Subject: Small mapping robots for our lab

Hello,

Our university group works on indoor mapping and navigation. We need a small floor robot with differential drive that carries a laser scanner. We assemble and rewire these robots ourselves, about ten a year, so students must reach every connector and swap parts with hand tools. It should be cheap, because several will be driven into walls.

It must carry two things our software depends on. The computer is a Raspberry Pi 4: 85 x 56 mm, four 2.7 mm holes on 58 x 49 mm, 5 V. The scanner is an RPLIDAR A1: four M3 holes in two rows 70 mm apart, the front pair 56 mm and the rear pair 40 mm apart, with the axis 28 mm behind the front row. It draws up to 0.7 A at 5 V.

Our test corridors are 350 mm wide, and the robot must turn on the spot in them, leads included. Please stay under 210 mm high and 1.5 kg. The scan plane should lie 150 to 200 mm above the floor, with nothing in its way.

It runs indoors on smooth, dry floors at 0.4 m/s or more, climbs a 5 degree ramp, and works for two hours. Wheel travel should be measured to 1 mm or finer. One hand switch must stop the drive and the scanner together, and charging must not need dismantling.

People grab these things. With the frame held, nothing may break under 50 N pressed down on the top, 20 N sideways at the scanner, 20 N down on a battery, 50 N from the front against a wheel or 20 N against any other floor support.

Our workshop has a lathe, a mill, a laser cutter, a sheet bender, several kinds of 3D printer and an electronics bench. Outside firms supply castings, mouldings, circuit boards and catalogue parts.

Regards,
The mapping group

---

## What the corridor and the scan plane ask

The robot turns about the middle of its axle, so the farthest point from there, leads included, must stay within 175 mm. The scanner goes on top, where nothing can stand in its view. Its sweep lies 14.5 mm above its base, which puts that base 135.5 to 185.5 mm up.

At 1.3 kg, a start at 0.5 m/s² on the 5 degree ramp needs 1.3 × (9.81 × sin 5° + 0.5) = 1.8 N. At a wheel radius of 35 mm that is 0.031 N m each, plus rolling drag.

## Two decks between the wheels

Two round decks, 140 mm across and 40 mm apart, stand between the wheels. The lower one carries motors, caster and controller; the upper one carries computer and scanner.

| Question | Chosen | Alternative | Why it loses |
|---|---|---|---|
| Wheels | 70 mm, outside the decks | under the lower deck | everything above rises 23 mm on a narrower track, so the robot tips more easily |
| Third support | one ball caster behind | casters front and rear | on a rigid frame, an uneven floor can lift a drive wheel |
| Logic supply | power bank, upright behind the upper deck | bank between the decks | it is 24 mm thick, and the controller's tallest plug leaves under 23 mm below the upper deck |
| Motor supply | own 7.4 V pack | the 5 V bank | 0.37 m/s at most; two stalled motors and the electronics ask 3.5 A of a 3 A outlet |
| Decks | printed | laser-cut sheet | no part-depth pockets, no hanging switch seat |

The 40 mm gap comes from the rear. The controller's screw heads end 16 mm above the lower deck, and the motor pack with its pad hangs 20.5 mm below the upper one. That leaves 3.5 mm.

## Drive: motor to tyre

Each bought 25 mm gear motor has four spur stages of 31:13, together 32.3:1. At 7.4 V it turns the wheel at 149 rpm, or just over 0.54 m/s. It gives 0.1 N m rated and 0.27 N m at stall, against the 0.031 needed, or about 0.035 with drag. The encoder's 48 counts a motor turn make 1,552 a wheel turn, or 0.14 mm each.

A 50 N knock on the tyre acts 17 mm outside the gearbox bush. The shaft is weakest where its flat begins, 15.5 mm from the knock: 50 × 15.5 / 5.2 = 149 MPa, and even mild steel yields only at about 235. The short bush still needs a side-load test.

The wheels are skate wheels with seats for 22 mm bearings. An aluminium hub fills the inner seat, and a plate in the outer seat clamps the web. At stall, friction on both faces at 10 mm radius needs 0.27 / (2 × 0.2 × 0.010) = 68 N of clamping, shared by three M3 screws.

The scanner brings its own motor, belt and bearing, so its axis needs only a supply and a speed signal.

## Standing the scanner over the computer

The scanner's front posts come down exactly on the computer's long edges. Each therefore stands on a foot whose sole lies outside the board and whose pad, its top 15 mm above the deck, reaches in 1 mm clear of the computer's screw heads. The rear posts stand behind the board on a support of the same height, built in two layers of 7 and 8 mm. Aluminium posts of 30 and 10 mm bring the scan plane to 173.5 mm.

## Balance with the bank behind

I put the centre of mass about 25 mm behind the axle and 80 mm up. The caster, 49 mm behind, carries half the weight. Braking tips the robot forward at 25/80 × 9.81 = 3.1 m/s², so the controller ramps at 1.5. A caster farther back would steady it against tipping back, but here its posts share the controller's rear screws.

## Pieces and processes for ten a year

No piece repays a mould at this volume.

| Piece | Material | Process | What it asks of the shape |
|---|---|---|---|
| Decks | PETG | filament printing | spacer pockets and switch seat face upward as printed |
| Motor brackets | PETG | filament printing, solid, on the end wall | gearbox bends the wall along its layers |
| Feet, rear support | PA12 | nylon powder printing | no supports; necks are not split by weak layers |
| Hubs, hub plates | aluminium 6061-T6 | turning, then drilling | round, from one bar size |
| Controller, adapter | FR4 | etched and soldered | flat, with sockets soldered to the faces |
| Posts, wheels, motors, caster, batteries, straps, switch | various | bought | standard threads and seats |

## Power, leads and the stop

The bank feeds computer (1.2 A), controller (0.1 A) and scanner (0.7 A). That is 10 W, and at 85% conversion its 44 Wh last 3.8 hours. The motor pack passes a 3 A fuse and a bought dual driver rated 1.2 A a bridge and 3.2 A peak. The controller cuts a motor whose encoder stands still for a second.

Six wires from each motor rise through a slot in the lower deck. One USB lead joins computer and controller, and another brings power from the bank. The small scanner adapter hangs on its leads. A two-pole toggle at the front left rim opens the motor rail with one pole and the scanner's 5 V with the other.

## Assembly and service

1. Fit inserts, brackets, lower posts, controller and caster to the lower deck.
2. Fit motors, hubs and wheels, then plug in the motor wires.
3. On the upper deck, fit computer and memory card, then feet, rear support and switch.
4. Join the decks; add motor pack, scanner, bank and leads.

Four screws, reachable past the scanner, release the upper deck once its leads are unplugged.

## Check against the brief

The model that follows doesn't yet have the bumper, the computer's shorter USB lead and the other changes called for below, and these hold up its release.

| Target | Verdict |
|---|---|
| Turn in 350 mm | met: about 285 mm circle, set by the bank's lead |
| Under 210 mm high | met: 183 |
| Carries Pi 4 and RPLIDAR A1 | met: posts on 58 × 49 mm, and in rows 70 apart with pairs of 56 and 40; the 5 V outlet gives 3 A, of which 2 are drawn |
| Scan plane 150–200 mm, clear view | met: 173.5; the highest thing beside the scanner's head, its own pulley, ends at 166 |
| Under 1.5 kg | met by estimate: 1.3, without the bumper |
| 0.4 m/s | met on the level: 0.54 unloaded, and 0.44 with the pack down to 6 V, which leaves 0.02 N m a wheel for drag |
| 5 degree ramp | torque met; starting on it needs a grip coefficient of 1.76 / 3.35 = 0.53, or about 0.6 with drag: to be tested |
| Two hours | electronics met; motors may average 0.25 A each: to be tested |
| Travel to 1 mm | met: 0.14 a count, with about 0.5 of gear play on reversing |
| One stop switch | met: it cuts both supplies, and the wheels coast |
| Charging in place | met: a jack for the pack, and a USB inlet for the bank, where a plug 10.6 mm wide clears the power lead's by 0.2 |
| 50 N on top | feet 7.5 MPa, lower deck about 6 MPa, where PA12 and PETG yield at about 45; bracket walls, motor bushes and the scanner's own head to be tested |
| 20 N at the scanner | met by the sum: 5 N × 20 mm on 1.34 mm³ gives 75 MPa in a post's stud if its shoulder lifts. Nylon in room air yields at about 50, so the scanner's posts are aluminium, which yields at about 240 and adds 6 g in all; to be tested |
| 20 N on a battery | straps and the motor pack's pad to be tested |
| 50 N on a wheel | shaft 149 MPa; bush and bracket to be tested |
| 20 N on the caster | posts about 29 MPa (20 × 46 / 2 on 16 mm³), against nylon's 50. If their shoulders lift, the M3 screws above see 460 / 1.34 = 343, about where class 4.8 yields, so these must be class 8.8; to be tested |
| Ten a year, hand tools, every connector in reach | tools met, apart from soldering and fitting inserts; reach met, except for the memory card. The upper deck's rim has no cable clip: it would hold no lead, and would stand 6 mm before the computer's lower right USB port, where a plug's grip reaches out 24.5. The encoder plugs are reached from behind with tweezers, about 20 mm in from the rim, once bank and motor pack are off: they end 13.6 mm above the lower deck, so 40 − 13.6 − 3.5 = 22.9 mm stay free under the pack's pad, and they need 4 to lift out. The motor, stop and battery plugs lie 42 to 49 mm in from the sides, with at least 22.6 free above |
| Cheap | not shown: parts and hours are still to be costed, and your price limit asked |
| Driven into walls | missed: there is no bumper, and the robot meets a wall with the computer's USB lead, which loops over 60 mm beyond the deck, and then its plug, which reaches about 20 mm beyond it. The lead must become a shorter one with an angled plug, and a printed bumper on the lower deck must stand ahead of both; its reach has to be worked out within the 175 mm, with the ports still in reach, and it adds weight ahead of the axle, so the braking ramp must be checked again |

Weak spots still open:

- Standing free, the robot rocks back under 9 N at the middle of the bank, and under 7 N at its rear face. About 4 N sideways at the scanner lifts a wheel. The caster must move back, on posts of its own.
- The caster cup clears the floor by only 3.2 mm, of which the foot of the ramp takes under 1.
- The memory card has 0.75 mm behind it, so the rear support must come off to change it. The support's lower layer needs a slot there, wider than the card's 11 mm.
- The right foot leaves the computer's audio socket room only for a plug under 7 mm thick. If you need thicker ones, its neck must be narrowed.
- The scanner's belt has no guard. One must be added, below the scanner's windows, which begin 168 mm up.

design.py (build123d, millimetres) builds the pieces and their assembly, and ends with product, the parts list, where each made piece names the folder of its shop programs. Its other words: bodies: what moves as one, the first standing still; joins: how the copies of a body hold; joints: a tree, each at 0 in the pose drawn; couples: gears, screws, belts and cables; rolls: how it runs on the floor; cables: drawn only; order: each copy with the way it comes from, and how far; show: about six seconds of the product at work; along: threaded on before the wire is fixed; in_place: wound, tied or threaded where it sits; yearly: how many are made in a year; spec: the ratings, loads, sizes and flows of such a product; drives: what moves each axis. Part 1 of 3:

FILE: design.py
"""Differential-drive lidar robot: two round decks, two geared wheels and a ball caster, a computer, a belt-driven laser scanner and a power bank.

+x is forward, the axle lies along y, and the right wheel is at -y.
"""
import math

from build123d import *


UP = (Align.CENTER, Align.CENTER, Align.MIN)
DOWN = (Align.CENTER, Align.CENTER, Align.MAX)
SIDES = (-1, 1)  # right, left

# Screws
M3, M3_CLEAR, M3_PITCH = 3, 3.4, 0.5
INSERT_HOLE, INSERT_L, SHORT_INSERT_L, INSERT_CLEAR = 4, 4, 3, 3.2  # heat-set M3 inserts
M25, M25_CLEAR, M25_PITCH, SMALL_INSERT_HOLE = 2.5, 2.9, 0.45, 3.5
TAPPER, TAPPER_CLEAR, TAPPER_SINK = 2.2, 2.6, 4.8
BIG_TAPPER, BIG_TAPPER_CLEAR, BIG_TAPPER_PILOT, BIG_TAPPER_L = 2.9, 3.3, 2.2, 13  # hold the lidar's feet
POST_FLATS, SMALL_POST_FLATS = 5.5, 5
LOCK_WASHER_T = 1
LEAD_IN = 0.4
PRINT_PLAY = 0.4  # across, where a piece goes into a printed one
PEG_D, PEG_L, PEG_SLOT = 2.2, 2, 3.4  # pairs of pegs locate what stands on the upper deck: one in a hole, one in a slot

# Decks and posts
DECK_D, DECK_T = 140, 5
LOWER_Z = 49  # underside of the lower deck
DECK_POST = 20  # two of them stand between the decks
LOWER_TOP = LOWER_Z + DECK_T
UPPER_Z = LOWER_TOP + 2 * DECK_POST
UPPER_TOP = UPPER_Z + DECK_T
DECK_POSTS = [(x, s * 35) for x in (44, -44) for s in SIDES]
WIRE_SLOT, WIRE_SLOT_Y = (20, 10), 28
BRACKET_HOLE_X, BRACKET_HOLE_YS = 13, (45, 61)
STUD = 6  # length of the posts' male ends

# Stop switch, an M6 toggle at the front left rim under the upper deck
STOP_ANGLE, STOP_RADIUS, STOP_DROP = 55, 52.5, 9  # of the face that it seats on, and its axis below the deck
LUG_T, LUG_H, LUG_CHEEK, LUG_REACH = 3, 16, 2, (8, 3)  # the cheeks reach so far along its case, at the deck and at their ends
STOP_WIRE_HOLE, STOP_WIRE_AT = 6, (12, 18)  # under the computer; a ZH plug passes
TOGGLE_D, TOGGLE_PITCH, TOGGLE_HOLE, TOGGLE_BUSH, TOGGLE_NUT = 6, 0.75, 6.4, 9, (8, 2)
TOGGLE_CASE, TOGGLE_COVER = (13.2, 12.2, 9.7), 0.6
TOGGLE_PIVOT, TOGGLE_BALL, TOGGLE_LEVER, TOGGLE_TIP, TOGGLE_TILT = 6.9, 4.3, 12.6, 3, 12.5
TERMINAL, TERMINAL_PITCH, POLE_PITCH = (0.8, 2, 4.2), 4.7, 4.8

# Wheels; z runs outward from the middle of the wheel
WHEEL_D, WHEEL_W, TRACK = 70, 24, 200
AXLE_Z = WHEEL_D / 2
TYRE_FLAT_D, CORE_D = 56.5, 44
KEY_RIM_D, KEY_RIM_W, KEY_HOLE, KEY_HOLES = 53, 6, 2.5, 12  # the rim that keys the tyre
SEAM = (0.3, 0.15)  # width and depth of a mould's parting line
SEAT_D, SEAT_DEPTH, WEB_BORE = 22, 7, 19.2  # seats for 608 bearings, 22 x 7
WEB = WHEEL_W - 2 * SEAT_DEPTH
POCKETS, POCKET_IN, POCKET_OUT, POCKET_HALF_ANGLE, SLOT_W = 5, 14.2, 19.5, 22, 3.4
HUB_D, HUB_FLANGE_T, HUB_SPIGOT_D, HUB_SPIGOT_L = 21.9, 8, 18.8, 9.5
HUB_BOSS_D, HUB_BOSS_L = 6.4, 3.5  # stops on the shaft's retaining ring, and is narrower than the bracket's hole
SET_SCREW_Z, SET_SCREW_L = -10, 6  # the wheel covers the set screw
HUB_PCD, HUB_SCREWS, HUB_THREAD_DEPTH = 13, 3, 9
PLATE_T, PLATE_BORE = 3, 5.5
HUB_ANGLE = 70

# Gear motors; z runs outward from the gearbox's face
FACE_Y = 80.5
GEARBOX_D, GEARBOX_L, FACE_SCREWS = 24.8, 21, 17  # face of a 25 mm gearbox: two M3 at 17, boss 7, D shaft 4
BOSS_D, BOSS_H, SHAFT_D, SHAFT_FLAT, SHAFT_L = 7, 2.5, 4, 1.5, 12.5
FRONT_PLATE, REAR_PLATE, SLEEVE = 3.5, 1.8, 0.4
MODULE, PINION_TEETH, WHEEL_TEETH, SHIFT, BACKLASH = 0.3, 13, 31, 0.3, 0.04
GEAR_CENTRES = MODULE * (PINION_TEETH + WHEEL_TEETH) / 2
STAGE = WHEEL_TEETH / PINION_TEETH
GEAR_W, CLUSTER_L, PIN_D = 3, 6.8, 1.5
CLUSTER_WIDTHS = {"First gear": 2, "Second gear": 2.5, "Third gear": GEAR_W}  # the wheels widen as the torque grows
CLUSTERS = [(30, -18.6), (90, -15), (150, -11.4)]  # angle of the pin and height of the wheel, from the motor on
CAN_D, CAN_L, CAN_WALL, END_CAP_L, ROTOR_SHAFT_D = 24.4, 30.8, 0.8, 3, 2
CAN_END = -GEARBOX_L - CAN_L
ROTOR_D, ROTOR_Z, ROTOR_L, COMMUTATOR_D = 16, -40, 13, 5
ENCODER_D, ENCODER_T, ENCODER_GAP, DISC_D, DISC_T = 21, 1.5, 0.7, 14, 2.5
POLE_PAIRS = 12  # of the encoder's disc, for 48 counts a turn
HALL_APART = (3 + 1 / 4) * 360 / POLE_PAIRS  # the quarter of a pole pair gives the sense of rotation
ENCODER_Z = CAN_END - ENCODER_GAP - ENCODER_T
DISC_Z, ENCODER_LEAD_Y = ENCODER_Z - 1.5 - DISC_T, 11.5

# Motor brackets
BRACKET_W, BRACKET_WALL, BRACKET_T, BRACKET_INNER_Y, BRACKET_R = 33, 3, 4, 40, 2
CHEEK_Y, CHEEK_SLOPE, CRADLE_D, BOSS_HOLE = 64, 5.5, 25.4, 7.4

# Caster
BALL_D, BED_BALL_D, CUP_D, CASTER_SHEET = 16, 2, 26.4, 0.8
CASTER_X, CASTER_HOLE_Y, CASTER_POST, FLANGE_T = -49, 21, 30, 1
FLANGE_TOP = LOWER_Z - CASTER_POST

# Controller and motor battery
CONTROLLER_REAR, CONTROLLER_L, CONTROLLER_W, BOARD_T = -54.7, 86.4, 54.6, 1.6
CONTROLLER_FRONT = CONTROLLER_REAR + CONTROLLER_L
CONTROLLER_RADII = (9, 5)  # rear, front
CONTROLLER_REAR_HOLES = [(CASTER_X, s * CASTER_HOLE_Y) for s in SIDES]
CONTROLLER_FRONT_HOLES = [(16, s * 23) for s in SIDES]
CONTROLLER_HOLES, CONTROLLER_HOLE_D = CONTROLLER_REAR_HOLES + CONTROLLER_FRONT_HOLES, 3.2
SPACER, SPACER_SEAT = 6, 1  # the controller's lower spacers stand so deep in pockets of the deck
CONTROLLER_NUT = 8  # a tapped standoff on each front screw holds the board down
CONTROLLER_Z = LOWER_TOP + SPACER
CONTROLLER_TOP = CONTROLLER_Z + BOARD_T
ENCODER_SOCKETS = [(-51, -6, -90), (-47, 11.5, 90)]  # x, y, angle
MOTOR_SOCKETS = [(-26, 23, 0), (-17, 23, 0)]
BATTERY_SOCKET = (-9.5, -20, 90)
STOP_SOCKET = (5, 23, 0)
HEADER_BLOCKS = {8: (-25, -22.5, 90), 5: (3, -19.5, 90)}  # along the right edge: contacts in each of two rows, and the place
BLOCK_W, BLOCK_H, BLOCK_MOUTH, BLOCK_DEPTH = 5, 8.5, 0.9, 6.5  # female header for 0.64 square pins at 2.54
BLOCK_LEG, BLOCK_HOLE = (0.25, 0.6, 3), 1
DRIVER_AT, DRIVER_W, DRIVER_ROWS, DRIVER_PINS = (-25, 9.4), 20.3, 15.24, 8  # the motor driver, a stock carrier on two rows of pins at 2.54
DRIVER_CHIP, DRIVER_PIN_L = (7.8, 5.6, 1.5), (3, 5)  # its pins reach so far below and above the controller's top
JACK_MOUTH, JACK_Y, MICRO_Y, MICRO_PROUD = 35.5, -20, -9.5, 0.6
JACK_LUGS = [(-13.7, 0, 90), (-7.7, 0, 90), (-10.7, 4.7, 0)]  # from its mouth
PACK, PACK_X, PACK_EDGE = (22, 66, 17), -58.7, 2  # two-cell pack under the upper deck's rear rim, between the rear posts and the bank
PAD = (16, 32, 3.5)  # the hook-and-loop pad that it hangs on
PACK_Z = UPPER_Z - PAD[2] - PACK[2]

# Plugs and sockets. JST series: pitch, length beyond the end pins, depth, height, height with its plug
JST = {"ZH": (1.5, 1.5, 3.5, 4.5, 6), "PH": (2, 1.95, 4.5, 6, 8), "XH": (2.5, 2.45, 5.75, 7, 9.8)}
JST_WALL, JST_FLOOR = 0.5, 1
PLUG_GRIP = 0.03  # plugs are this much thicker than their sockets
# USB: shell width, height, corner radius, length, depth in its socket; grip width, height, length; length of the strain relief
USB = {"A": (12, 4.5, 0.4, 12, 8.5, 16, 8, 21, 12), "C": (8.25, 2.4, 1.15, 6.65, 6, 12, 6.5, 17, 6), "micro": (6.85, 1.8, 0.4, 6.5, 5, 10.6, 7, 20, 10)}
USB_A_SOCKET, MICRO_SOCKET = (14.5, 7, 14), (7.5, 2.6, 5.6)  # width, height, length
USB_A_LEGS = (10.3, 13.14, 2.3)  # behind the mouth, apart, hole
USB_LEAD_D = 3.4

# Computer, about the middle of its holes
PI_X = -2.5  # its audio jack clears the lidar's right foot by 0.5
PI_L, PI_W, PI_T, PI_REAR = 85, 56, 1.5, -32.5
PI_HOLES = [(x, s * 24.5) for x in (-29, 29) for s in SIDES]  # Raspberry Pi pattern, 58 x 49, rear pair first
PI_Z = UPPER_TOP + SPACER
PI_TOP = PI_Z + PI_T
PI_SCREW_L, PI_SCREW_PROUD = 16, 10.5  # the rear screws stand proud of the board
PI_NUT = (5, 1.25)  # a thin nut on each clamps the board and locks the screw
PI_MOUTH, PI_USB_YS, PI_PORT_ZS, PI_LAN_Y = 55.5, (-19, -1), (3.8, 12.1), 17.75
PI_USB_STACK, TONGUE, TONGUE_X = (17.5, 14, 16), (13, 11, 1.8), PI_MOUTH - 7
PI_POWER_X, PI_VIDEO_XS, PI_AUDIO_X, PI_SIDE_MOUTH, PI_POWER_Z = -21.3, (-6.5, 7), 21.5, -29.2, 1.6
HEADER_Y, HEADER_PITCH, HEADER_BASE, HEADER_PIN = 24.5, 2.54, 2.4, 0.64
HEADER_PLUG_X, HEADER_PLUG_H = -6.5 * HEADER_PITCH, 14  # on pins 4 to 12: 5 V, ground, TX, RX, PWM

# Feet and posts of the lidar, about its axis
LIDAR_X = -2
FRONT_POSTS = [(28, s * 28) for s in SIDES]
REAR_POSTS = [(-42, s * 20) for s in SIDES]
LIDAR_POSTS = FRONT_POSTS + REAR_POSTS
FOOT_H, FOOT_W, FOOT_SOLE, FOOT_PAD_T = 15, 7, (10, 9.5, 2), 5
FOOT_SCREW_Y, FOOT_PEGS = 4.4, [(-3.3, 1.6), (3.3, 7.6)]
BRIDGE, BRIDGE_R, BRIDGE_SLOT = (10, 49), 1.5, (7, 24)  # the rear support is two layers of this outline: a plinth, and the bridge on it
PLINTH_H, PLINTH_STEP, STEP_HOLE = 7, (12, 36), 2  # a round step stands out behind the plinth: its reach and its chord
BRIDGE_H = FOOT_H - PLINTH_H
BRIDGE_PEGS = [(0, s * 15) for s in SIDES]
BRIDGE_SINK_D, BRIDGE_SINK = 6.5, 2.4  # the heads of its screws lie flush with the deck's underside
PILOT_DEPTH = BIG_TAPPER_L - DECK_T + 0.6
LONG_POST, SHORT_POST = 30, 10
FOOT_TOP = UPPER_TOP + FOOT_H

# Lidar, an RPLIDAR A1M8; z = 0 is the top of its base
BASE_T, BASE_FRONT, BASE_TAIL, BASE_W = 5, 35, -62.5, 70
BASE_CORNER, BASE_SHOULDER = (32, 31.5), (-47, 22)
BASE_STEP, BASE_FRONT_STEP, BASE_TAIL_STEP = 0.7, (8, 36), (6.5, 22)  # the rim is so much shallower at both ends
BASE_RIM, BASE_SKIN = 2, 2.5
BASE_TOP = FOOT_TOP + LONG_POST + SHORT_POST + BASE_T
BEARING_BORE, BEARING_OD, BEARING_W = 25, 37, 7  # 6805
BEARING_TOP, HOUSING_D, LIP_D, SHOULDER_D = -1.5, 52, 34.5, 28
BEARING_Z = BEARING_TOP - BEARING_W
RETAINER_T, RETAINER_BORE, RETAINER_POST, RETAINER_PCD, RETAINER_ANGLES = 1.5, 35, 3.9, 44.5, (60, 180, 300)
BASE_BOARD_Z = BEARING_Z - RETAINER_T - RETAINER_POST - BOARD_T
BASE_BOARD_X, BASE_BOARD_W, BASE_BOARD_R, SMALL_HOLE = (-29, 16), 52, 6, 2.4
LIDAR_MOTOR_SOCKET, LIDAR_SOCKET = (-23, -17, 0), (-12, 10, 90)  # x, y, angle
CAPACITOR, CAPACITOR_AT = (6.3, 7.7), (-21, 14)
MOTOR_X, LIDAR_MOTOR_D, LIDAR_MOTOR_L, LIDAR_MOTOR_BOSS = -46, 32, 18, 8
MOTOR_SCREW_Y, MOTOR_SINK, LIDAR_SHAFT_D = 11, 2.5, 2
BELT_D, BELT_Z, HEAD_PITCH_D, PULLEY_PITCH_D, GROOVE_R = 2, 3, 68, 13.6, 1.1
PULLEY_D, PULLEY_H, PULLEY_EDGE, PULLEY_RECESS = 17, 6, 0.3, (6, 11, 1)
RUNNING_GAP = 1  # under turntable and pulley

# Lidar head; it looks along its x
HEAD_D, HEAD_TOP, HEAD_ANGLE = 69, 24, -118
TABLE_TOP, CAP_WALL, CAP_RING_D = 5, 1.5, 30
CAP_PCD, CAP_ANGLES, PILLAR_D, PILLAR_TOP, CAP_SINK = 55, (0, 135, 225), 6.5, 18, 2.3
OPTICS_Z, LENS_Y, LASER_Y, WINDOW, LASER_HOLE = 14.5, 16, -17, (17, 10.5), 9
HOOD_WALL = 1  # of the tunnels behind both windows
HOLDER_X, HOLDER_FOOT, HOLDER_PEGS = (6, 21), 3, [(9, -10), (18, 8)]
LENS_D, LENS_L, LENS_STOP, FILTER_T = 10, 9, 5, 0.5  # a barrel of several lenses, and a band-pass for 785 nm behind it
LENS_X = HOLDER_X[1] - LENS_L
LASER_D, LASER_L, LASER_X = 6, 14, 8
COIL_BORE, COIL_SEAT_D, COIL_L, FEED_COIL_D = 12, 15, 6, 10
DISC_TEETH, CROWN_D, CROWN_WALL, CROWN_H, TOOTH_DISC_T = 15, 30, 1, 2.4, 1.8  # a crown of teeth under the bearing
TOOTH_GAP, INDEX_CUT, DISC_KEY = 3, 1.5, (2, 1.5)  # one tooth is so much narrower, and marks zero
BARRIER, BARRIER_SLOT, BARRIER_FLOOR = (2.6, 4.5, 2.9), 2, 0.7  # the light barrier that the teeth run through
HEAD_BOARD_X, HEAD_BOARD_W, HEAD_BOARD_R, THIN_BOARD_T = (-27, 3.5), 30, 3, 1
HEAD_BOARD_HOLES, HEAD_BOARD_Z = [(-23.5, 0), (0, 11.5)], 7
COIL_PADS, LASER_PADS, SENSOR_PADS = [(0, -4.5), (0, 4.5)], [(-8, -12.5), (-5, -12.5)], (-11, 12.5)
ADAPTER_X, ADAPTER_W, ADAPTER_R = (-21.5, 19), 10, 1
ADAPTER_AT, ADAPTER_HEADING, ADAPTER_TILT = (8.5, -14, 135), 66, 10
ADAPTER_SOCKET, ADAPTER_STOP_SOCKET, ADAPTER_END_X = (3.8, 2.4), (13.2, 2.4), 16.5

# Power bank; x along it, z from the face toward the robot back to the lid
BANK_L, BANK_H, BANK_T, BANK_R, BANK_EDGE, BANK_Z = 140, 68, 24, 9, 0.5, 95
BANK_SEAM = 0.8  # so far inside the edge of the face toward the robot
BANK_WALL, LID_PLAY = 1.6, 0.1
BUTTON_D, BUTTON_AT, GAUGE_D, GAUGE_LAMPS = 7, (49, 0), 1.6, [(49, y) for y in (7, 10, 13, 16)]  # in the lid
CELL, CELL_GUARD, CELL_X, TAPE = (87, 60, 9), 4.5, -14.5, (70, 40, 0.5)  # pouch cells 906090
CELL_ZS = [BANK_WALL + TAPE[2] + k * (CELL[2] + TAPE[2]) for k in range(2)]
BANK_BOARD_X, BANK_BOARD_W, BANK_BOARD_R, BANK_BOARD_Z = (37, 68), 46, 1.5, 6.5
BANK_BOARD_HOLES, BANK_PORT_YS, BANK_MOUTH = [(44, -19), (44, 19)], (-13.5, 13.5), 69.5
BANK_BOARD_TOP = BANK_BOARD_Z + BOARD_T
CELL_PADS = [[(43, -11), (43, -3)], [(43, 3), (43, 11)]]  # plus and minus of each cell
STRAP_T, BANK_STRAP_W, POST_STRAP_W, STRAP_R = 1.5, 25, 20, 3.2
BANK_X = -DECK_D / 2 - STRAP_T


def polar(radius, angle):
    return radius * math.cos(math.radians(angle)), radius * math.sin(math.radians(angle))


def rod(d, z0, z1, *at, mode=Mode.ADD):
    """Upright cylinders from z0 to z1 in the part that is being built."""
    with Locations(*[(x, y, z0) for x, y in at or [(0, 0)]]):
        Cylinder(d / 2, z1 - z0, align=UP, mode=mode)


def block(size, *at, mode=Mode.ADD):
    """Boxes that stand on the given points, in the part that is being built."""
    with Locations(*at):
        Box(*size, align=UP, mode=mode)


def rims(part, d, *heights):
    """The round edges of diameter d at these heights."""
    return [e for e in part.edges().filter_by(GeomType.CIRCLE) if abs(2 * e.radius - d) < 0.01 and any(abs(e.arc_center.Z - z) < 0.01 for z in heights)]


# ---------------------------------------------------------------- chassis

BRACKET_HOLES = [(a * BRACKET_HOLE_X, s * y) for s in SIDES for y in BRACKET_HOLE_YS for a in SIDES]
BOLTED_HOLE = (BRACKET_HOLE_X, -BRACKET_HOLE_YS[1])  # this one takes a bolt from above; the others have inserts
INSERT_HOLES = [h for h in BRACKET_HOLES if h != BOLTED_HOLE]
POST_PLACES = [(LIDAR_X + x, y) for x, y in LIDAR_POSTS]
FOOT_SCREWS = [(LIDAR_X + x, y + s * FOOT_SCREW_Y) for s, (x, y) in zip(SIDES, FRONT_POSTS)]
BRIDGE_X = LIDAR_X + REAR_POSTS[0][0]
BRIDGE_SCREWS = POST_PLACES[2:]
PEG_PAIRS = [*[[(x + s * u, y + s * v) for u, v in FOOT_PEGS] for s, (x, y) in zip(SIDES, POST_PLACES)], [(BRIDGE_X + x, y) for x, y in BRIDGE_PEGS]]
COMPUTER_HOLES = [(PI_X + x, y) for x, y in PI_HOLES]


def pegs(*at):
    """Pegs under the part that is being built, with a lead-in at their ends."""
    rod(PEG_D, LEAD_IN - PEG_L, 0, *at)
    with Locations(*[(x, y, -PEG_L) for x, y in at]):
        Cone(PEG_D / 2 - LEAD_IN, PEG_D / 2, LEAD_IN, align=UP)


def peg_holes(top, *pairs):
    """Sinks a hole and a slot for each pair of pegs into the part that is being built; the slot points at the hole."""
    with BuildSketch(Plane.XY.offset(top), mode=Mode.PRIVATE) as holes:
        for (ax, ay), (bx, by) in pairs:
            with Locations((ax, ay)):
                Circle((PEG_D + PRINT_PLAY) / 2)
            with Locations((bx, by)):
                SlotOverall(PEG_SLOT, PEG_D + PRINT_PLAY, rotation=math.degrees(math.atan2(by - ay, bx - ax)))
    extrude(holes.sketch, PEG_L + 0.4, dir=(0, 0, -1), mode=Mode.SUBTRACT)


def make_lower_deck():
    with BuildPart() as deck:
        Cylinder(DECK_D / 2, DECK_T, align=UP)
        with BuildSketch():
            with Locations(*[(0, s * WIRE_SLOT_Y) for s in SIDES]):
                RectangleRounded(*WIRE_SLOT, 1)
        extrude(amount=DECK_T, mode=Mode.SUBTRACT)
        with BuildSketch(Plane.XY.offset(DECK_T)):
            with Locations(*CONTROLLER_HOLES):
                RegularPolygon((POST_FLATS + PRINT_PLAY) / 2, 6, major_radius=False)
        extrude(amount=-SPACER_SEAT, mode=Mode.SUBTRACT)
        levels = deck.edges().filter_by(Plane.XY).group_by(Axis.Z)
        chamfer(levels[0] + levels[-1], LEAD_IN)  # the rim, the pockets, and the slots' edges that the wires lie on
        with Locations(*DECK_POSTS, *CONTROLLER_HOLES, BOLTED_HOLE):
            Hole(M3_CLEAR / 2)
        with Locations(*INSERT_HOLES):
            Hole(INSERT_CLEAR / 2)
        rod(INSERT_HOLE, 0, INSERT_L, *INSERT_HOLES, mode=Mode.SUBTRACT)
        with Locations(*[(x, y, INSERT_L) for x, y in INSERT_HOLES]):  # sloping roofs print without support
            Cone(INSERT_HOLE / 2, INSERT_CLEAR / 2, (INSERT_HOLE - INSERT_CLEAR) / 2, align=UP, mode=Mode.SUBTRACT)
    return deck.part


def stop_lug():
    """Hangs from z = 0; x points outward from the face that the switch seats on. Its cheeks keep the switch from turning."""
    inside = TOGGLE_CASE[0] + PRINT_PLAY
    with BuildPart() as lug:
        with BuildSketch(Plane.XZ):
            Polygon((LUG_T, 0), (-LUG_REACH[0], 0), (-LUG_REACH[1], -LUG_H), (LUG_T, -LUG_H), align=None)
        extrude(amount=inside / 2 + LUG_CHEEK, both=True)
        block((LUG_REACH[0], inside, LUG_H), (-LUG_REACH[0] / 2, 0, -LUG_H), mode=Mode.SUBTRACT)
        with Locations(Location((0, 0, -STOP_DROP), (0, -90, 0))):
            CounterSinkHole(TOGGLE_HOLE / 2, TOGGLE_HOLE / 2 + LEAD_IN, LUG_T, 90)
    return lug.part


def make_upper_deck():
    with BuildPart() as deck:
        Cylinder(DECK_D / 2, DECK_T, align=UP)
        with Locations(STOP_WIRE_AT):
            Hole(STOP_WIRE_HOLE / 2)
        chamfer(deck.edges().filter_by(GeomType.CIRCLE), LEAD_IN)
        with Locations(*DECK_POSTS, *BRIDGE_SCREWS):
            Hole(M3_CLEAR / 2)
        with Locations(*COMPUTER_HOLES):
            Hole(M25_CLEAR / 2)
        rod(SMALL_INSERT_HOLE, 0, SHORT_INSERT_L, *COMPUTER_HOLES, mode=Mode.SUBTRACT)
        with Locations(*FOOT_SCREWS):
            Hole(BIG_TAPPER_CLEAR / 2)
        rod(BRIDGE_SINK_D, 0, BRIDGE_SINK, *BRIDGE_SCREWS, mode=Mode.SUBTRACT)
        peg_holes(DECK_T, *PEG_PAIRS)
        with Locations(Location((*polar(STOP_RADIUS, STOP_ANGLE), 0), (0, 0, STOP_ANGLE))):
            add(stop_lug())
    return deck.part


def make_motor_bracket():
    """In the gear motor's frame: y up, z outward from the gearbox's face."""
    top, cheek = LOWER_Z - AXLE_Z, CHEEK_Y - FACE_Y
    inner = BRACKET_INNER_Y - FACE_Y
    with BuildPart() as bracket:
        with BuildSketch(Plane.YZ):
            Polygon((top, inner), (top, BRACKET_WALL), (0, BRACKET_WALL), (0, cheek + CHEEK_SLOPE), (CHEEK_SLOPE, cheek), (top - BRACKET_T, cheek), (top - BRACKET_T, inner), align=None)
        extrude(amount=BRACKET_W / 2, both=True)
        fillet(bracket.edges().filter_by(Axis.Z).group_by(Axis.Y)[-1], BRACKET_R)
        rod(CRADLE_D, inner, 0, mode=Mode.SUBTRACT)
        with BuildSketch():  # the gearbox bears on this lip
            Circle(BRACKET_W / 2)
            Rectangle(BRACKET_W, BRACKET_W, align=(Align.CENTER, Align.MAX), mode=Mode.INTERSECT)
        extrude(amount=BRACKET_WALL)
        with Locations((0, 0, BRACKET_WALL)):
            Hole(BOSS_HOLE / 2)
            with GridLocations(FACE_SCREWS, 0, 2, 1):
                Hole(M3_CLEAR / 2)
        chamfer(rims(bracket, BOSS_HOLE, 0), LEAD_IN)
        with Locations(*[Location((a * BRACKET_HOLE_X, top, y - FACE_Y), (-90, 0, 0)) for a in SIDES for y in BRACKET_HOLE_YS]):
            Hole(M3_CLEAR / 2, BRACKET_T)
    return bracket.part


def make_front_foot():
    """The origin lies under the post; y points outward, and the pad reaches in over the computer."""
    sole_x, sole_y, sole_t = FOOT_SOLE
    inside, heel, shoulder, pad = 1.5, 8.2, 5.5, FOOT_H - FOOT_PAD_T
    with BuildPart() as foot:
        with BuildSketch():
            with Locations((0, sole_y / 2)):
                RectangleRounded(sole_x, sole_y, 1)
        extrude(amount=sole_t)
        chamfer(foot.edges().group_by(Axis.Z)[-1], 0.7)
        with BuildSketch(Plane.YZ) as neck:
            Polygon((inside, sole_t), (heel, sole_t), (shoulder, FOOT_H), (0, FOOT_H), (0, pad), (inside, pad), align=None)
            fillet(neck.vertices().sort_by_distance((shoulder, FOOT_H, 0))[0], 3.5)
        extrude(amount=FOOT_W / 2, both=True)
        rod(FOOT_W, pad, FOOT_H)
        pegs(*FOOT_PEGS)
        with Locations((0, 0, FOOT_H)):
            CounterBoreHole(INSERT_CLEAR / 2, INSERT_HOLE / 2, INSERT_L, FOOT_PAD_T)
        rod(BIG_TAPPER_PILOT, 0, PILOT_DEPTH, (0, FOOT_SCREW_Y), mode=Mode.SUBTRACT)
    return foot.part


def make_rear_plinth():
    """The lower layer of the rear support; the origin lies between the rear posts."""
    (reach, chord), back = PLINTH_STEP, -BRIDGE[0] / 2
    with BuildPart() as plinth:
        with BuildSketch():
            RectangleRounded(*BRIDGE, BRIDGE_R)
            with BuildLine():
                ThreePointArc((back, chord / 2), (back - reach, 0), (back, -chord / 2))
                Line((back, -chord / 2), (back, chord / 2))
            make_face()
        extrude(amount=PLINTH_H)
        chamfer(plinth.edges().group_by(Axis.Z)[-1], LEAD_IN)
        with Locations(*[(0, y) for _, y in REAR_POSTS]):
            Hole(M3_CLEAR / 2)
        with Locations((back - 2 * reach / 3, 0)):
            Hole(STEP_HOLE / 2)
        peg_holes(PLINTH_H, BRIDGE_PEGS)
        pegs(*BRIDGE_PEGS)
    return plinth.part


def make_rear_bridge():
    """The upper layer. A screw runs up through deck and both layers into each rear post."""
    with BuildPart() as bridge:
        with BuildSketch():
            RectangleRounded(*BRIDGE, BRIDGE_R)
        extrude(amount=BRIDGE_H)
        chamfer(bridge.edges().group_by(Axis.Z)[0], LEAD_IN)
        with BuildSketch():
            RectangleRounded(*BRIDGE_SLOT, 1)
        extrude(amount=BRIDGE_H, mode=Mode.SUBTRACT)
        with Locations(*[(0, y) for _, y in REAR_POSTS]):
            Hole(M3_CLEAR / 2)
        pegs(*BRIDGE_PEGS)
    return bridge.part


# ---------------------------------------------------------------- stop switch, bought whole; z points out of the face that it seats on

LEVER_PIVOT = Location((0, 0, TOGGLE_PIVOT), (0, -TOGGLE_TILT, 0))


def make_toggle_bush():
    with BuildPart() as bush:
        Box(*TOGGLE_CASE[:2], TOGGLE_COVER, align=DOWN)
        rod(TOGGLE_D, 0, TOGGLE_BUSH)
        chamfer(rims(bush, TOGGLE_D, TOGGLE_BUSH), LEAD_IN)
        rod(TOGGLE_BALL + 0.1, TOGGLE_PIVOT - 2.4, TOGGLE_BUSH, mode=Mode.SUBTRACT)
    return bush.part


def make_toggle_case():
    long, wide, deep = TOGGLE_CASE
    with BuildPart() as case:
        block((long - 0.4, wide - 0.4, deep - TOGGLE_COVER), (0, 0, -deep))
        chamfer(case.edges().group_by(Axis.Z)[0], 0.5)
    return case.part


def make_toggle_lever():
    """Set to run."""
    reach = TOGGLE_LEVER - TOGGLE_TIP / 2
    with BuildPart() as lever:
        with Locations(LEVER_PIVOT):
            Sphere(TOGGLE_BALL / 2)
            Cone(1, TOGGLE_TIP / 2, reach, align=UP)
            with Locations((0, 0, reach)):
                Sphere(TOGGLE_TIP / 2)
    return lever.part


def make_toggle_terminals():
    with BuildPart() as terminals:
        with Locations((0, 0, -TOGGLE_CASE[2])):
            with GridLocations(TERMINAL_PITCH, POLE_PITCH, 3, 2):
                Box(*TERMINAL, align=DOWN)
    return terminals.part


# ---------------------------------------------------------------- wheels, bought whole, and their hubs

def key_rim():
    """The core's outer face and the pierced rim that the tyre is moulded round."""
    with BuildPart() as rim:
        Cylinder(CORE_D / 2, WHEEL_W)
        Cylinder(KEY_RIM_D / 2, KEY_RIM_W)
        with PolarLocations((CORE_D + KEY_RIM_D) / 4, KEY_HOLES):
            Cylinder(KEY_HOLE / 2, KEY_RIM_W, mode=Mode.SUBTRACT)
    return rim.part


def make_wheel_core():
    with BuildSketch() as lens:
        with BuildLine():
            tips = polar(POCKET_OUT, -POCKET_HALF_ANGLE - 2), polar(POCKET_OUT, POCKET_HALF_ANGLE + 2)
            ThreePointArc(tips[0], (POCKET_OUT, 0), tips[1])
            ThreePointArc(tips[1], (POCKET_IN, 0), tips[0])
        make_face()
        fillet(lens.vertices(), 0.8)
    with BuildPart() as core:
        add(key_rim())
        with BuildSketch():
            with PolarLocations(0, POCKETS, start_angle=180 / POCKETS):
                add(lens.sketch)
            with PolarLocations((POCKET_IN + POCKET_OUT) / 2, POCKETS):
                SlotOverall(POCKET_OUT - POCKET_IN, SLOT_W)
            Circle(WEB_BORE / 2)
        extrude(amount=WHEEL_W / 2, both=True, mode=Mode.SUBTRACT)
        for s in SIDES:
            rod(SEAT_D, *sorted((s * WEB / 2, s * WHEEL_W / 2)), mode=Mode.SUBTRACT)
        chamfer(rims(core, SEAT_D, -WHEEL_W / 2, WHEEL_W / 2), 0.8)
    return core.part


def make_tyre():
    with BuildPart() as tyre:
        with BuildSketch(Plane.XZ):
            with BuildLine():
                Polyline((TYRE_FLAT_D / 2, WHEEL_W / 2), (0, WHEEL_W / 2), (0, -WHEEL_W / 2), (TYRE_FLAT_D / 2, -WHEEL_W / 2))
                ThreePointArc((TYRE_FLAT_D / 2, -WHEEL_W / 2), (WHEEL_D / 2, 0), (TYRE_FLAT_D / 2, WHEEL_W / 2))
            make_face()
            with Locations((WHEEL_D / 2, 0)):
                Rectangle(2 * SEAM[1], SEAM[0], mode=Mode.SUBTRACT)
        revolve(axis=Axis.Z)
        add(key_rim(), mode=Mode.SUBTRACT)
    return tyre.part


HUB_SEAT = -WEB / 2
HUB_END, HUB_TIP = HUB_SEAT - HUB_FLANGE_T - HUB_BOSS_L, HUB_SEAT + HUB_SPIGOT_L
HUB_HOLES = [polar(HUB_PCD / 2, k * 360 / HUB_SCREWS) for k in range(HUB_SCREWS)]


def make_hub():
    flange = HUB_SEAT - HUB_FLANGE_T
    with BuildPart() as hub:
        rod(HUB_BOSS_D, HUB_END, flange)
        rod(HUB_D, flange, HUB_SEAT)
        rod(HUB_SPIGOT_D, HUB_SEAT, HUB_TIP)
        chamfer(rims(hub, HUB_BOSS_D, HUB_END) + rims(hub, HUB_D, flange, HUB_SEAT) + rims(hub, HUB_SPIGOT_D, HUB_TIP), LEAD_IN)
        Hole(SHAFT_D / 2)
        chamfer(rims(hub, SHAFT_D, HUB_END), LEAD_IN)
        with Locations(*[(x, y, HUB_TIP) for x, y in HUB_HOLES]):
            Hole(M3 / 2, HUB_THREAD_DEPTH + 2)
        with Locations(Location((0, 0, SET_SCREW_Z), (0, 90, 0))):
            Cylinder(M3 / 2, HUB_D, align=UP, mode=Mode.SUBTRACT)
    return hub.part


def make_hub_plate():
    with BuildPart() as plate:
        Cylinder(HUB_D / 2, PLATE_T, align=UP)
        chamfer(rims(plate, HUB_D, 0, PLATE_T), LEAD_IN)
        Hole(PLATE_BORE / 2)
        with Locations(*HUB_HOLES):
            Hole(M3_CLEAR / 2)
    return plate.part


# ---------------------------------------------------------------- gear motors, bought whole

def gear_outline(teeth, shift):
    """Involute teeth of 20 degrees, the first on +x."""
    pressure, pitch = math.radians(20), MODULE * teeth / 2
    base, root, tip = pitch * math.cos(pressure), pitch + MODULE * (shift - 1.25), pitch + MODULE * (shift + 1)
    half = (MODULE * (math.pi / 2 + 2 * shift * math.tan(pressure)) - BACKLASH / 2) / (2 * pitch) + math.tan(pressure) - pressure
    start = max(base, root + 0.02)
    flank = [(r, math.degrees(half - math.tan(a) + a)) for r in (start, (start + tip) / 2, tip) for a in [math.acos(base / r)]]
    with BuildSketch() as outline:
        with BuildLine():
            for k in range(teeth):
                middle = k * 360 / teeth
                rise, fall = [polar(r, middle - a) for r, a in flank], [polar(r, middle + a) for r, a in flank]
                ThreePointArc(*rise)
                Line(rise[2], fall[2])
                ThreePointArc(*fall)
                Polyline(fall[0], polar(root, middle + flank[0][1]), polar(root, middle + 360 / teeth - flank[0][1]), polar(start, middle + 360 / teeth - flank[0][1]))
        make_face()
    return outline.sketch


def gear_angles():
    """How far the rotor and the three clusters are turned, so that their teeth mesh with the output's."""
    centres = [(0, 0), *[polar(GEAR_CENTRES, a) for a, _ in CLUSTERS], (0, 0)]
    angles = [HUB_ANGLE]
    for wheel, pinion in zip(centres[::-1], centres[-2::-1]):
        way = math.degrees(math.atan2(pinion[1] - wheel[1], pinion[0] - wheel[0]))
        angles.insert(0, (way + 180 + 180 / PINION_TEETH - (angles[0] - way) * STAGE) % 360)
    return angles[:-1]


def make_gearbox_case():
    floor = REAR_PLATE - GEARBOX_L
    with BuildPart() as case:
        rod(GEARBOX_D, -GEARBOX_L, 0)
        rod(GEARBOX_D - 2 * SLEEVE, floor, -FRONT_PLATE, mode=Mode.SUBTRACT)
        Hole(BOSS_D / 2)
        rod(M3, -FRONT_PLATE, 0, *[(a * FACE_SCREWS / 2, 0) for a in SIDES], mode=Mode.SUBTRACT)
        rod(3.5, floor, -FRONT_PLATE, polar(9, 225), polar(9, 315))  # pillars
        for angle, z in CLUSTERS:  # fixed pins, with a collar at each end of the cluster
            pin = polar(GEAR_CENTRES, angle)
            rod(PIN_D, floor, -FRONT_PLATE, pin)
            rod(PIN_D + 0.9, floor, z - 0.05, pin)
            rod(PIN_D + 0.9, z + CLUSTER_L + 0.05, -FRONT_PLATE, pin)
    return case.part


def make_output_bush():
    with BuildPart() as bush:
        rod(BOSS_D, -FRONT_PLATE, BOSS_H)
        chamfer(rims(bush, BOSS_D, BOSS_H), 0.3)
        Hole((SHAFT_D + 0.02) / 2)
    return bush.part


def make_output_shaft():
    low = CLUSTERS[-1][1] + GEAR_W + 0.6
    with BuildPart() as shaft:
        with BuildSketch(Plane.XY.offset(low)):
            add(gear_outline(WHEEL_TEETH, -SHIFT))
        extrude(amount=-FRONT_PLATE - 0.05 - low)
        rod(SHAFT_D - 0.02, low, SHAFT_L)
        chamfer(rims(shaft, SHAFT_D - 0.02, SHAFT_L), 0.3)
        rod(5.5, BOSS_H + 0.05, BOSS_H + 0.5)  # retaining ring
        block((2, SHAFT_D, SHAFT_L), (SHAFT_FLAT + 1, 0, BOSS_H + 1.5), mode=Mode.SUBTRACT)
    return shaft.part


def make_gear_cluster(width):
    with BuildPart() as cluster:
        extrude(gear_outline(WHEEL_TEETH, -SHIFT), width, dir=(0, 0, 1))
        extrude(gear_outline(PINION_TEETH, SHIFT), CLUSTER_L, dir=(0, 0, 1))
        Hole((PIN_D + 0.04) / 2)
    return cluster.part


def make_motor_can():
    with BuildPart() as can:
        rod(CAN_D, CAN_END, -GEARBOX_L)
        fillet(rims(can, CAN_D, -GEARBOX_L), 1)
        rod(CAN_D - 2 * CAN_WALL, CAN_END, -GEARBOX_L - 1, mode=Mode.SUBTRACT)
        rod(BOSS_D, -GEARBOX_L - 1.5, REAR_PLATE - GEARBOX_L)  # front bearing
        rod(ROTOR_SHAFT_D + 0.04, CAN_END, 0, mode=Mode.SUBTRACT)
    return can.part


def make_motor_magnets():
    with BuildPart() as magnets:
        rod(CAN_D - 2 * CAN_WALL, ROTOR_Z - 2, ROTOR_Z + ROTOR_L + 2)
        rod(ROTOR_D + 0.7, CAN_END, 0, mode=Mode.SUBTRACT)
        block((CAN_D, 7, ROTOR_L + 4), (0, 0, ROTOR_Z - 2), mode=Mode.SUBTRACT)
    return magnets.part


def make_brush_cap():
    inner = CAN_D - 2 * CAN_WALL
    with BuildPart() as cap:
        rod(inner, CAN_END, CAN_END + END_CAP_L)
        rod(ROTOR_SHAFT_D + 0.04, CAN_END, CAN_END + END_CAP_L, mode=Mode.SUBTRACT)
        for s in SIDES:
            block((3, 3, 4), (s * 9, 0, CAN_END + END_CAP_L))  # brush holder
            block((7.5 - COMMUTATOR_D / 2, 2, 2), (s * (7.52 + COMMUTATOR_D / 2) / 2, 0, CAN_END + END_CAP_L + 1.5))  # brush
            block((0.5, 2, ENCODER_GAP), (s * 9, 0, CAN_END - ENCODER_GAP))  # terminal
    return cap.part


def make_motor_rotor():
    pinion = CLUSTERS[0][1] - 0.2
    with BuildPart() as rotor:
        with BuildSketch(Plane.XY.offset(ROTOR_Z)):
            Circle(ROTOR_D / 2)
            Circle(ROTOR_D / 2 - 1.2, mode=Mode.SUBTRACT)
            with PolarLocations(ROTOR_D / 2, 3, start_angle=60):
                Rectangle(4, 2, mode=Mode.SUBTRACT)
            with PolarLocations(3.5, 3):
                Rectangle(7, 2.4)
            Circle(2.4)
        extrude(amount=ROTOR_L)
        rod(ROTOR_SHAFT_D, DISC_Z, pinion)
        rod(COMMUTATOR_D, CAN_END + END_CAP_L + 0.05, ROTOR_Z - 3)
        rod(4, ROTOR_Z + ROTOR_L, -GEARBOX_L - 1.55)  # thrust collar
        with BuildSketch(Plane.XY.offset(pinion)):
            add(gear_outline(PINION_TEETH, SHIFT))
        extrude(amount=GEAR_W + 0.2)
    return rotor.part


def make_rotor_winding():
    with BuildPart() as winding:
        for k in range(3):
            with BuildSketch(Plane(origin=(*polar(2.5, 120 * k), ROTOR_Z + ROTOR_L / 2), x_dir=(0, 0, 1), z_dir=(*polar(1, 120 * k), 0))):
                RectangleRounded(ROTOR_L + 4.4, 6.8, 2.2)
                Rectangle(ROTOR_L, 2.4, mode=Mode.SUBTRACT)
            extrude(amount=3.3)
    return winding.part


def make_encoder_board():
    with BuildPart() as board:
        rod(ENCODER_D, ENCODER_Z, ENCODER_Z + ENCODER_T)
        rod(4, ENCODER_Z, ENCODER_Z + ENCODER_T, mode=Mode.SUBTRACT)
        block((11, 3, ENCODER_T), (0, ENCODER_LEAD_Y - 1.5, ENCODER_Z))  # the six leads leave here
        with Locations((0, 0, ENCODER_Z - 1.1)):
            with PolarLocations(5.5, 2, start_angle=270 - HALL_APART / 2, angular_range=2 * HALL_APART):
                Box(1.5, 3, 1.1, align=UP)  # Hall sensors
    return board.part


def make_encoder_disc():
    with BuildPart() as disc:
        rod(DISC_D, DISC_Z, DISC_Z + DISC_T)
        rod(ROTOR_SHAFT_D, DISC_Z, DISC_Z + DISC_T, mode=Mode.SUBTRACT)
    return disc.part


# ---------------------------------------------------------------- caster, bought whole; the origin is on the floor

def make_caster_cup():
    r, under, mouth, ear, body = CUP_D / 2, FLANGE_TOP - FLANGE_T, 7.1, 4, 15.5
    lean = math.degrees(math.asin((body - ear) / CASTER_HOLE_Y))
    (bx, by), (ex, ey) = polar(body, lean), polar(ear, lean)
    with BuildPart() as cup:
        with BuildSketch(Plane.XY.offset(under)):
            Circle(body)
            for s in SIDES:
                Polygon((-s * bx, s * by), (s * bx, s * by), (s * ex, s * (CASTER_HOLE_Y + ey)), (-s * ex, s * (CASTER_HOLE_Y + ey)), align=None)
            with GridLocations(0, 2 * CASTER_HOLE_Y, 1, 2):
                Circle(ear)
                Circle(M3_CLEAR / 2, mode=Mode.SUBTRACT)
            Circle(r - CASTER_SHEET, mode=Mode.SUBTRACT)
        extrude(amount=FLANGE_T)
        with BuildSketch(Plane.XZ):
            with BuildLine():
                Polyline((r, 11), (r, under), (r - CASTER_SHEET, under), (r - CASTER_SHEET, 11))
                TangentArc((r - CASTER_SHEET, 11), (mouth, 4), tangent=(0, -1))
                Line((mouth, 4), (mouth, 4 - CASTER_SHEET))
                TangentArc((r, 11), (mouth, 4 - CASTER_SHEET), tangent=(0, -1))
            make_face()
        revolve(axis=Axis.Z)
    return cup.part


def make_caster_cover():
    r, sheet, floor = CUP_D / 2 - CASTER_SHEET, 0.6, 12.6
    dome = BALL_D / 2 + BED_BALL_D
    with BuildPart() as cover:
        rod(30, FLANGE_TOP, FLANGE_TOP + 1.2)
        fillet(rims(cover, 30, FLANGE_TOP + 1.2), 0.8)
        rod(2 * r, floor, FLANGE_TOP)
        rod(2 * (r - sheet), floor + sheet, FLANGE_TOP + 2, mode=Mode.SUBTRACT)
        fillet(rims(cover, 2 * (r - sheet), FLANGE_TOP + 1.2), 1)
        with Locations((0, 0, BALL_D / 2)):
            Sphere(dome + sheet)
            Sphere(dome, mode=Mode.SUBTRACT)
        split(bisect_by=Plane.XY.offset(floor))
    return cover.part


def make_caster_bed():
    with BuildPart() as bed:
        for angle, count in ((20, 8), (42, 16)):
            up, out = polar((BALL_D + BED_BALL_D) / 2, angle)
            with Locations((0, 0, BALL_D / 2 + up)):
                with PolarLocations(out, count):
                    Sphere(BED_BALL_D / 2 - 0.01)
    return bed.part


def make_caster_ball():
    with BuildPart() as ball:
        Sphere(BALL_D / 2)
    return ball.part


# ---------------------------------------------------------------- lidar, bought whole

RETAINER_HOLES = [polar(RETAINER_PCD / 2, a) for a in RETAINER_ANGLES]
MOTOR_SCREWS = [(MOTOR_X, s * MOTOR_SCREW_Y) for s in SIDES]
CAP_SCREWS = [polar(CAP_PCD / 2, a) for a in CAP_ANGLES]
SPIGOT_END = BEARING_Z + 0.2

def make_lidar_base():
    (cx, cy), (sx, sy) = BASE_CORNER, BASE_SHOULDER
    with BuildSketch() as outline:
        with BuildLine():
            ThreePointArc((cx, -cy), (BASE_FRONT, 0), (cx, cy))
            ThreePointArc((sx, sy), (BASE_TAIL, 0), (sx, -sy))
            for s in SIDES:
                ThreePointArc((cx, s * cy), (0, s * BASE_W / 2), (sx, s * sy))
        make_face()
        fillet(outline.vertices().group_by(Axis.X)[-1], 1.2)
    with BuildPart() as base:
        extrude(outline.sketch, BASE_T, dir=(0, 0, -1))
        with BuildSketch(Plane.XY.offset(-BASE_T)):  # hollow underneath, but for the rim and the pads
            add(offset(outline.sketch, -BASE_RIM, mode=Mode.PRIVATE))
            with Locations(*LIDAR_POSTS):
                Circle(5, mode=Mode.SUBTRACT)
            with Locations((MOTOR_X, 0)):
                Rectangle(LIDAR_MOTOR_D + 12, BASE_W, mode=Mode.SUBTRACT)
        extrude(amount=BASE_T - BASE_SKIN, dir=(0, 0, 1), mode=Mode.SUBTRACT)
        block((*BASE_FRONT_STEP, BASE_STEP), (BASE_FRONT - BASE_FRONT_STEP[0] / 2, 0, -BASE_T), mode=Mode.SUBTRACT)
        block((*BASE_TAIL_STEP, BASE_STEP), (BASE_TAIL + BASE_TAIL_STEP[0] / 2, 0, -BASE_T), mode=Mode.SUBTRACT)
        rod(HOUSING_D, BEARING_Z, 0)
        Hole(LIP_D / 2)
        rod(BEARING_OD, BEARING_Z, BEARING_TOP, mode=Mode.SUBTRACT)
        chamfer(rims(base, BEARING_OD, BEARING_Z), LEAD_IN)
        rod(TAPPER, BEARING_Z, BEARING_TOP, *RETAINER_HOLES, mode=Mode.SUBTRACT)
        with Locations(*LIDAR_POSTS):  # the maker's pattern, 56 and 40 by 70
            Hole(M3_CLEAR / 2)
        with Locations((MOTOR_X, 0)):
            Hole((LIDAR_MOTOR_BOSS + 0.5) / 2)
        with Locations(*MOTOR_SCREWS):
            CounterBoreHole(M25_CLEAR / 2, 2.8, MOTOR_SINK)
    return base.part


def make_bearing_retainer():
    """Holds the bearing's outer ring, and carries the base board on three posts."""
    with BuildPart() as retainer:
        rod(HOUSING_D - 1, -RETAINER_T, 0)
        rod(5.5, -RETAINER_T - RETAINER_POST, 0, *RETAINER_HOLES)
        Hole(RETAINER_BORE / 2)
        with Locations(*RETAINER_HOLES):
            Hole(TAPPER_CLEAR / 2)
    return retainer.part


def belt_groove(pitch_d):
    """Cuts a round-bottomed groove for the belt into the part that is being built."""
    with BuildSketch(Plane.XZ, mode=Mode.PRIVATE) as groove:
        with Locations(((pitch_d - BELT_D) / 2, BELT_Z)):
            SlotOverall(4 * BELT_D, 2 * GROOVE_R, align=(Align.MIN, Align.CENTER))
    revolve(groove.sketch, Axis.Z, mode=Mode.SUBTRACT)


def make_turntable():
    pilot_d = HEAD_D - 2 * CAP_WALL - LID_PLAY
    with BuildPart() as table:
        rod(HEAD_D, RUNNING_GAP, TABLE_TOP)
        belt_groove(HEAD_PITCH_D)
        rod(SHOULDER_D, BEARING_TOP, RUNNING_GAP)
        rod(BEARING_BORE, SPIGOT_END, BEARING_TOP)
        chamfer(rims(table, BEARING_BORE, SPIGOT_END), LEAD_IN)
        with BuildSketch(Plane.XY.offset(TABLE_TOP)):  # centres the cap
            Circle(pilot_d / 2)
            Circle(pilot_d / 2 - 1.3, mode=Mode.SUBTRACT)
        extrude(amount=1.5)
        chamfer(rims(table, pilot_d, TABLE_TOP + 1.5), LEAD_IN)
        rod(PILLAR_D, TABLE_TOP, PILLAR_TOP, *CAP_SCREWS)
        rod(5, TABLE_TOP, HEAD_BOARD_Z, *HEAD_BOARD_HOLES)
        rod(SMALL_HOLE, TABLE_TOP, TABLE_TOP + HOLDER_FOOT + 0.5, *HEAD_BOARD_HOLES, *HOLDER_PEGS)  # pegs for head board and optics
        Hole(COIL_BORE / 2)
        rod(COIL_SEAT_D, SPIGOT_END, BEARING_TOP, mode=Mode.SUBTRACT)
        block((2 * DISC_KEY[0], DISC_KEY[1], 1), (COIL_SEAT_D / 2, 0, SPIGOT_END), mode=Mode.SUBTRACT)  # keyway for the tooth disc
        with Locations(*[(x, y, PILLAR_TOP) for x, y in CAP_SCREWS]):
            Hole(TAPPER / 2, 9)
    return table.part


def make_tooth_disc():
    """Holds the bearing's inner ring; its teeth give the head's angle. A spigot centres it, and a key clocks it."""
    spigot = BEARING_W - COIL_L
    with BuildPart() as disc:
        with BuildSketch(Plane.XY.offset(-TOOTH_DISC_T)):
            Circle((CROWN_D + CROWN_WALL) / 2)
            Circle((CROWN_D - CROWN_WALL) / 2, mode=Mode.SUBTRACT)
            with PolarLocations(CROWN_D / 2, DISC_TEETH):
                Rectangle(3 * CROWN_WALL, TOOTH_GAP, mode=Mode.SUBTRACT)
            with Locations((CROWN_D / 2, INDEX_CUT)):
                Rectangle(3 * CROWN_WALL, TOOTH_GAP, mode=Mode.SUBTRACT)
        extrude(amount=-CROWN_H)
        rod(CROWN_D + CROWN_WALL, -TOOTH_DISC_T, -0.6)
        rod(SHOULDER_D - 0.5, -TOOTH_DISC_T, 0)
        rod(COIL_SEAT_D, 0, spigot)
        block((*DISC_KEY, spigot), (COIL_SEAT_D / 2, 0, 0))
        Hole(COIL_BORE / 2)
    return disc.part


def along_x(x, y):
    """A frame on the optical height whose z looks out of the head."""
    return Location((x, y, OPTICS_Z), (0, 90, 0))


def make_optics_holder():
    rear, front = HOLDER_X
    with BuildPart() as holder:
        with BuildSketch(Plane.YZ.offset(rear)):
            with Locations(((LENS_Y + LASER_Y) / 2, TABLE_TOP + HOLDER_FOOT / 2)):
                Rectangle(LENS_Y - LASER_Y, HOLDER_FOOT)
            for y, d, web in ((LENS_Y, LENS_D + 4, 9), (LASER_Y, LASER_D + 4, 6)):
                with Locations((y, OPTICS_Z)):
                    Circle(d / 2)
                    Rectangle(web, OPTICS_Z - TABLE_TOP, align=(Align.CENTER, Align.MAX))
        extrude(amount=front - rear)
        for x, y, d in ((rear, LENS_Y, LENS_D - 1), (LENS_X - FILTER_T, LENS_Y, LENS_D), (rear, LASER_Y, LASER_D - 2), (LASER_X, LASER_Y, LASER_D)):
            with Locations(along_x(x, y)):
                Cylinder(d / 2, front - rear, align=UP, mode=Mode.SUBTRACT)
        rod(SMALL_HOLE, TABLE_TOP, TABLE_TOP + HOLDER_FOOT + 0.5, *HOLDER_PEGS, mode=Mode.SUBTRACT)
    return holder.part


def windows(grow=0):
    """Outlines of the receiver's and the laser's window, so much larger all round."""
    with BuildSketch(mode=Mode.PRIVATE) as outlines:
        with Locations((LENS_Y, OPTICS_Z)):
            Circle(WINDOW[0] / 2 + grow)
            Rectangle(WINDOW[0] + 3 * grow, WINDOW[1] + 2 * grow, mode=Mode.INTERSECT)
        with Locations((LASER_Y, OPTICS_Z)):
            Circle(LASER_HOLE / 2 + grow)
    return outlines.sketch


def make_lidar_cap():
    hood = Plane.YZ.offset(HOLDER_X[1] + 0.2)
    with BuildPart() as cap:
        rod(HEAD_D, TABLE_TOP, HEAD_TOP)
        rod(HEAD_D - 2 * CAP_WALL, TABLE_TOP, HEAD_TOP - CAP_WALL, mode=Mode.SUBTRACT)
        with BuildSketch(hood):
            add(windows(HOOD_WALL))
        extrude(amount=HEAD_D / 2)
        rod(HEAD_D, TABLE_TOP, HEAD_TOP, mode=Mode.INTERSECT)
        fillet(rims(cap, HEAD_D, HEAD_TOP), 0.8)
        with BuildSketch(hood):
            add(windows())
        extrude(amount=HEAD_D / 2, mode=Mode.SUBTRACT)
        rod(PILLAR_D + 0.7, PILLAR_TOP, HEAD_TOP - CAP_WALL, *CAP_SCREWS)
        with Locations(*[(x, y, HEAD_TOP) for x, y in CAP_SCREWS]):
            CounterBoreHole(TAPPER_CLEAR / 2, TAPPER_SINK / 2, CAP_SINK)
        with BuildSketch(Plane.XY.offset(HEAD_TOP)):  # ring round the badge
            Circle(CAP_RING_D / 2 + 0.4)
            Circle(CAP_RING_D / 2 - 0.4, mode=Mode.SUBTRACT)
        extrude(amount=-0.4, mode=Mode.SUBTRACT)
    return cap.part


def make_pulley():
    inner, outer, deep = PULLEY_RECESS
    top = RUNNING_GAP + PULLEY_H
    with BuildPart() as pulley:
        rod(PULLEY_D, RUNNING_GAP, top)
        chamfer(rims(pulley, PULLEY_D, top), PULLEY_EDGE)
        belt_groove(PULLEY_PITCH_D)
        with BuildSketch(Plane.XY.offset(top)):
            Circle(outer / 2)
            Circle(inner / 2, mode=Mode.SUBTRACT)
        extrude(amount=-deep, mode=Mode.SUBTRACT)
        Hole(LIDAR_SHAFT_D / 2)
    return pulley.part


def make_belt():
    big, small = HEAD_PITCH_D / 2, PULLEY_PITCH_D / 2
    angle = 90 + math.degrees(math.asin((big - small) / -MOTOR_X))
    (ax, ay), (bx, by) = polar(big, angle), polar(small, angle)
    with BuildPart() as belt:
        with BuildLine() as middle:
            Line((ax, ay), (MOTOR_X + bx, by))
            ThreePointArc((MOTOR_X + bx, by), (MOTOR_X - small, 0), (MOTOR_X + bx, -by))
            Line((MOTOR_X + bx, -by), (ax, -ay))
            ThreePointArc((ax, -ay), (big, 0), (ax, ay))
        with BuildSketch(Plane(origin=(ax, ay, 0), z_dir=(*polar(1, angle + 90), 0))):
            Circle(BELT_D / 2)
        sweep(path=middle.wire())
    return belt.part


MOTOR_TABS = [(12.5, s * 2.5) for s in SIDES]
TAB_L = 2


def make_lidar_motor():
    with BuildPart() as motor:
        rod(LIDAR_MOTOR_D, -LIDAR_MOTOR_L, 0)
        fillet(rims(motor, LIDAR_MOTOR_D, 0, -LIDAR_MOTOR_L), 0.8)
        rod(LIDAR_MOTOR_BOSS, 0, 1.5)
        rod(LIDAR_MOTOR_BOSS, -LIDAR_MOTOR_L - 1, -LIDAR_MOTOR_L)
        rod(LIDAR_SHAFT_D + 0.04, -LIDAR_MOTOR_L + 2, 1.5, mode=Mode.SUBTRACT)
        rod(M25, -3.5, 0, *[(0, s * MOTOR_SCREW_Y) for s in SIDES], mode=Mode.SUBTRACT)
        block((0.5, 1.6, TAB_L), *[(x, y, -LIDAR_MOTOR_L - TAB_L) for x, y in MOTOR_TABS])
    return motor.part


def make_lidar_motor_shaft():
    top = BASE_T + RUNNING_GAP + PULLEY_H
    with BuildPart() as shaft:
        rod(LIDAR_SHAFT_D, -LIDAR_MOTOR_L + 2.05, top)
        chamfer(rims(shaft, LIDAR_SHAFT_D, top), 0.2)
    return shaft.part


def ring(outside, bore, length):
    with BuildPart() as part:
        Cylinder(outside / 2, length, align=UP)
        Hole(bore / 2)
    return part.part


def make_bearing_outer_ring():
    return ring(BEARING_OD, 29.3, BEARING_W)


def make_bearing_inner_ring():
    return ring(28.8, BEARING_BORE, BEARING_W)


def make_head_coil():
    return ring(COIL_SEAT_D, COIL_BORE, COIL_L)


def make_feed_coil():
    length = BEARING_TOP - BASE_BOARD_Z - BOARD_T
    with BuildPart() as coil:
        rod(FEED_COIL_D - 2, 0, length)  # bobbin
        rod(FEED_COIL_D, length - COIL_L, length)
        rod(FEED_COIL_D, 0, 1)
        Hole(2.8)
    return coil.part


def make_lens():
    with BuildPart() as lens:
        rod(LENS_D, 0, LENS_L)
        with Locations((0, 0, LENS_L)):
            CounterSinkHole(LENS_STOP / 2, LENS_D / 2 - 0.7, 2, 120)
    return lens.part


def make_lens_filter():
    with BuildPart() as glass:
        rod(LENS_D, -FILTER_T, 0)
    return glass.part


def make_laser():
    with BuildPart() as laser:
        rod(LASER_D, 0, LASER_L)
        chamfer(rims(laser, LASER_D, 0, LASER_L), 0.3)
        rod(3, LASER_L - 1.5, LASER_L, mode=Mode.SUBTRACT)
    return laser.part


def make_line_sensor():
    with BuildPart() as sensor:
        block((12, 14, 1), (0, 0, -1))
        block((3, 8, 1), (0, 0, 0))
    return sensor.part


def make_base_board_parts():
    """On top, the light barrier of the teeth; underneath, the coil's driver and the light link's amplifier and comparator."""
    with BuildPart() as parts:
        block(BARRIER, (0, -CROWN_D / 2, BOARD_T))
        block((BARRIER[0], BARRIER_SLOT, BARRIER[2]), (0, -CROWN_D / 2, BOARD_T + BARRIER_FLOOR), mode=Mode.SUBTRACT)
        block((3, 3, 1.9), (0, 0, BOARD_T))  # the link's receiver, inside the feed coil
        block((5, 4, 1.5), (-12, -20, -1.5), (3, -8, -1.5), (3, 8, -1.5))
        block((3, 1.6, 1.1), (-12, -8, -1.1), (-3, 21, -1.1), (-8, 21, -1.1))
    return parts.part


def make_base_board_capacitor():
    d, length = CAPACITOR
    with BuildPart() as can:
        rod(d, -length, 0)
        fillet(rims(can, d, -length), 0.6)
    return can.part
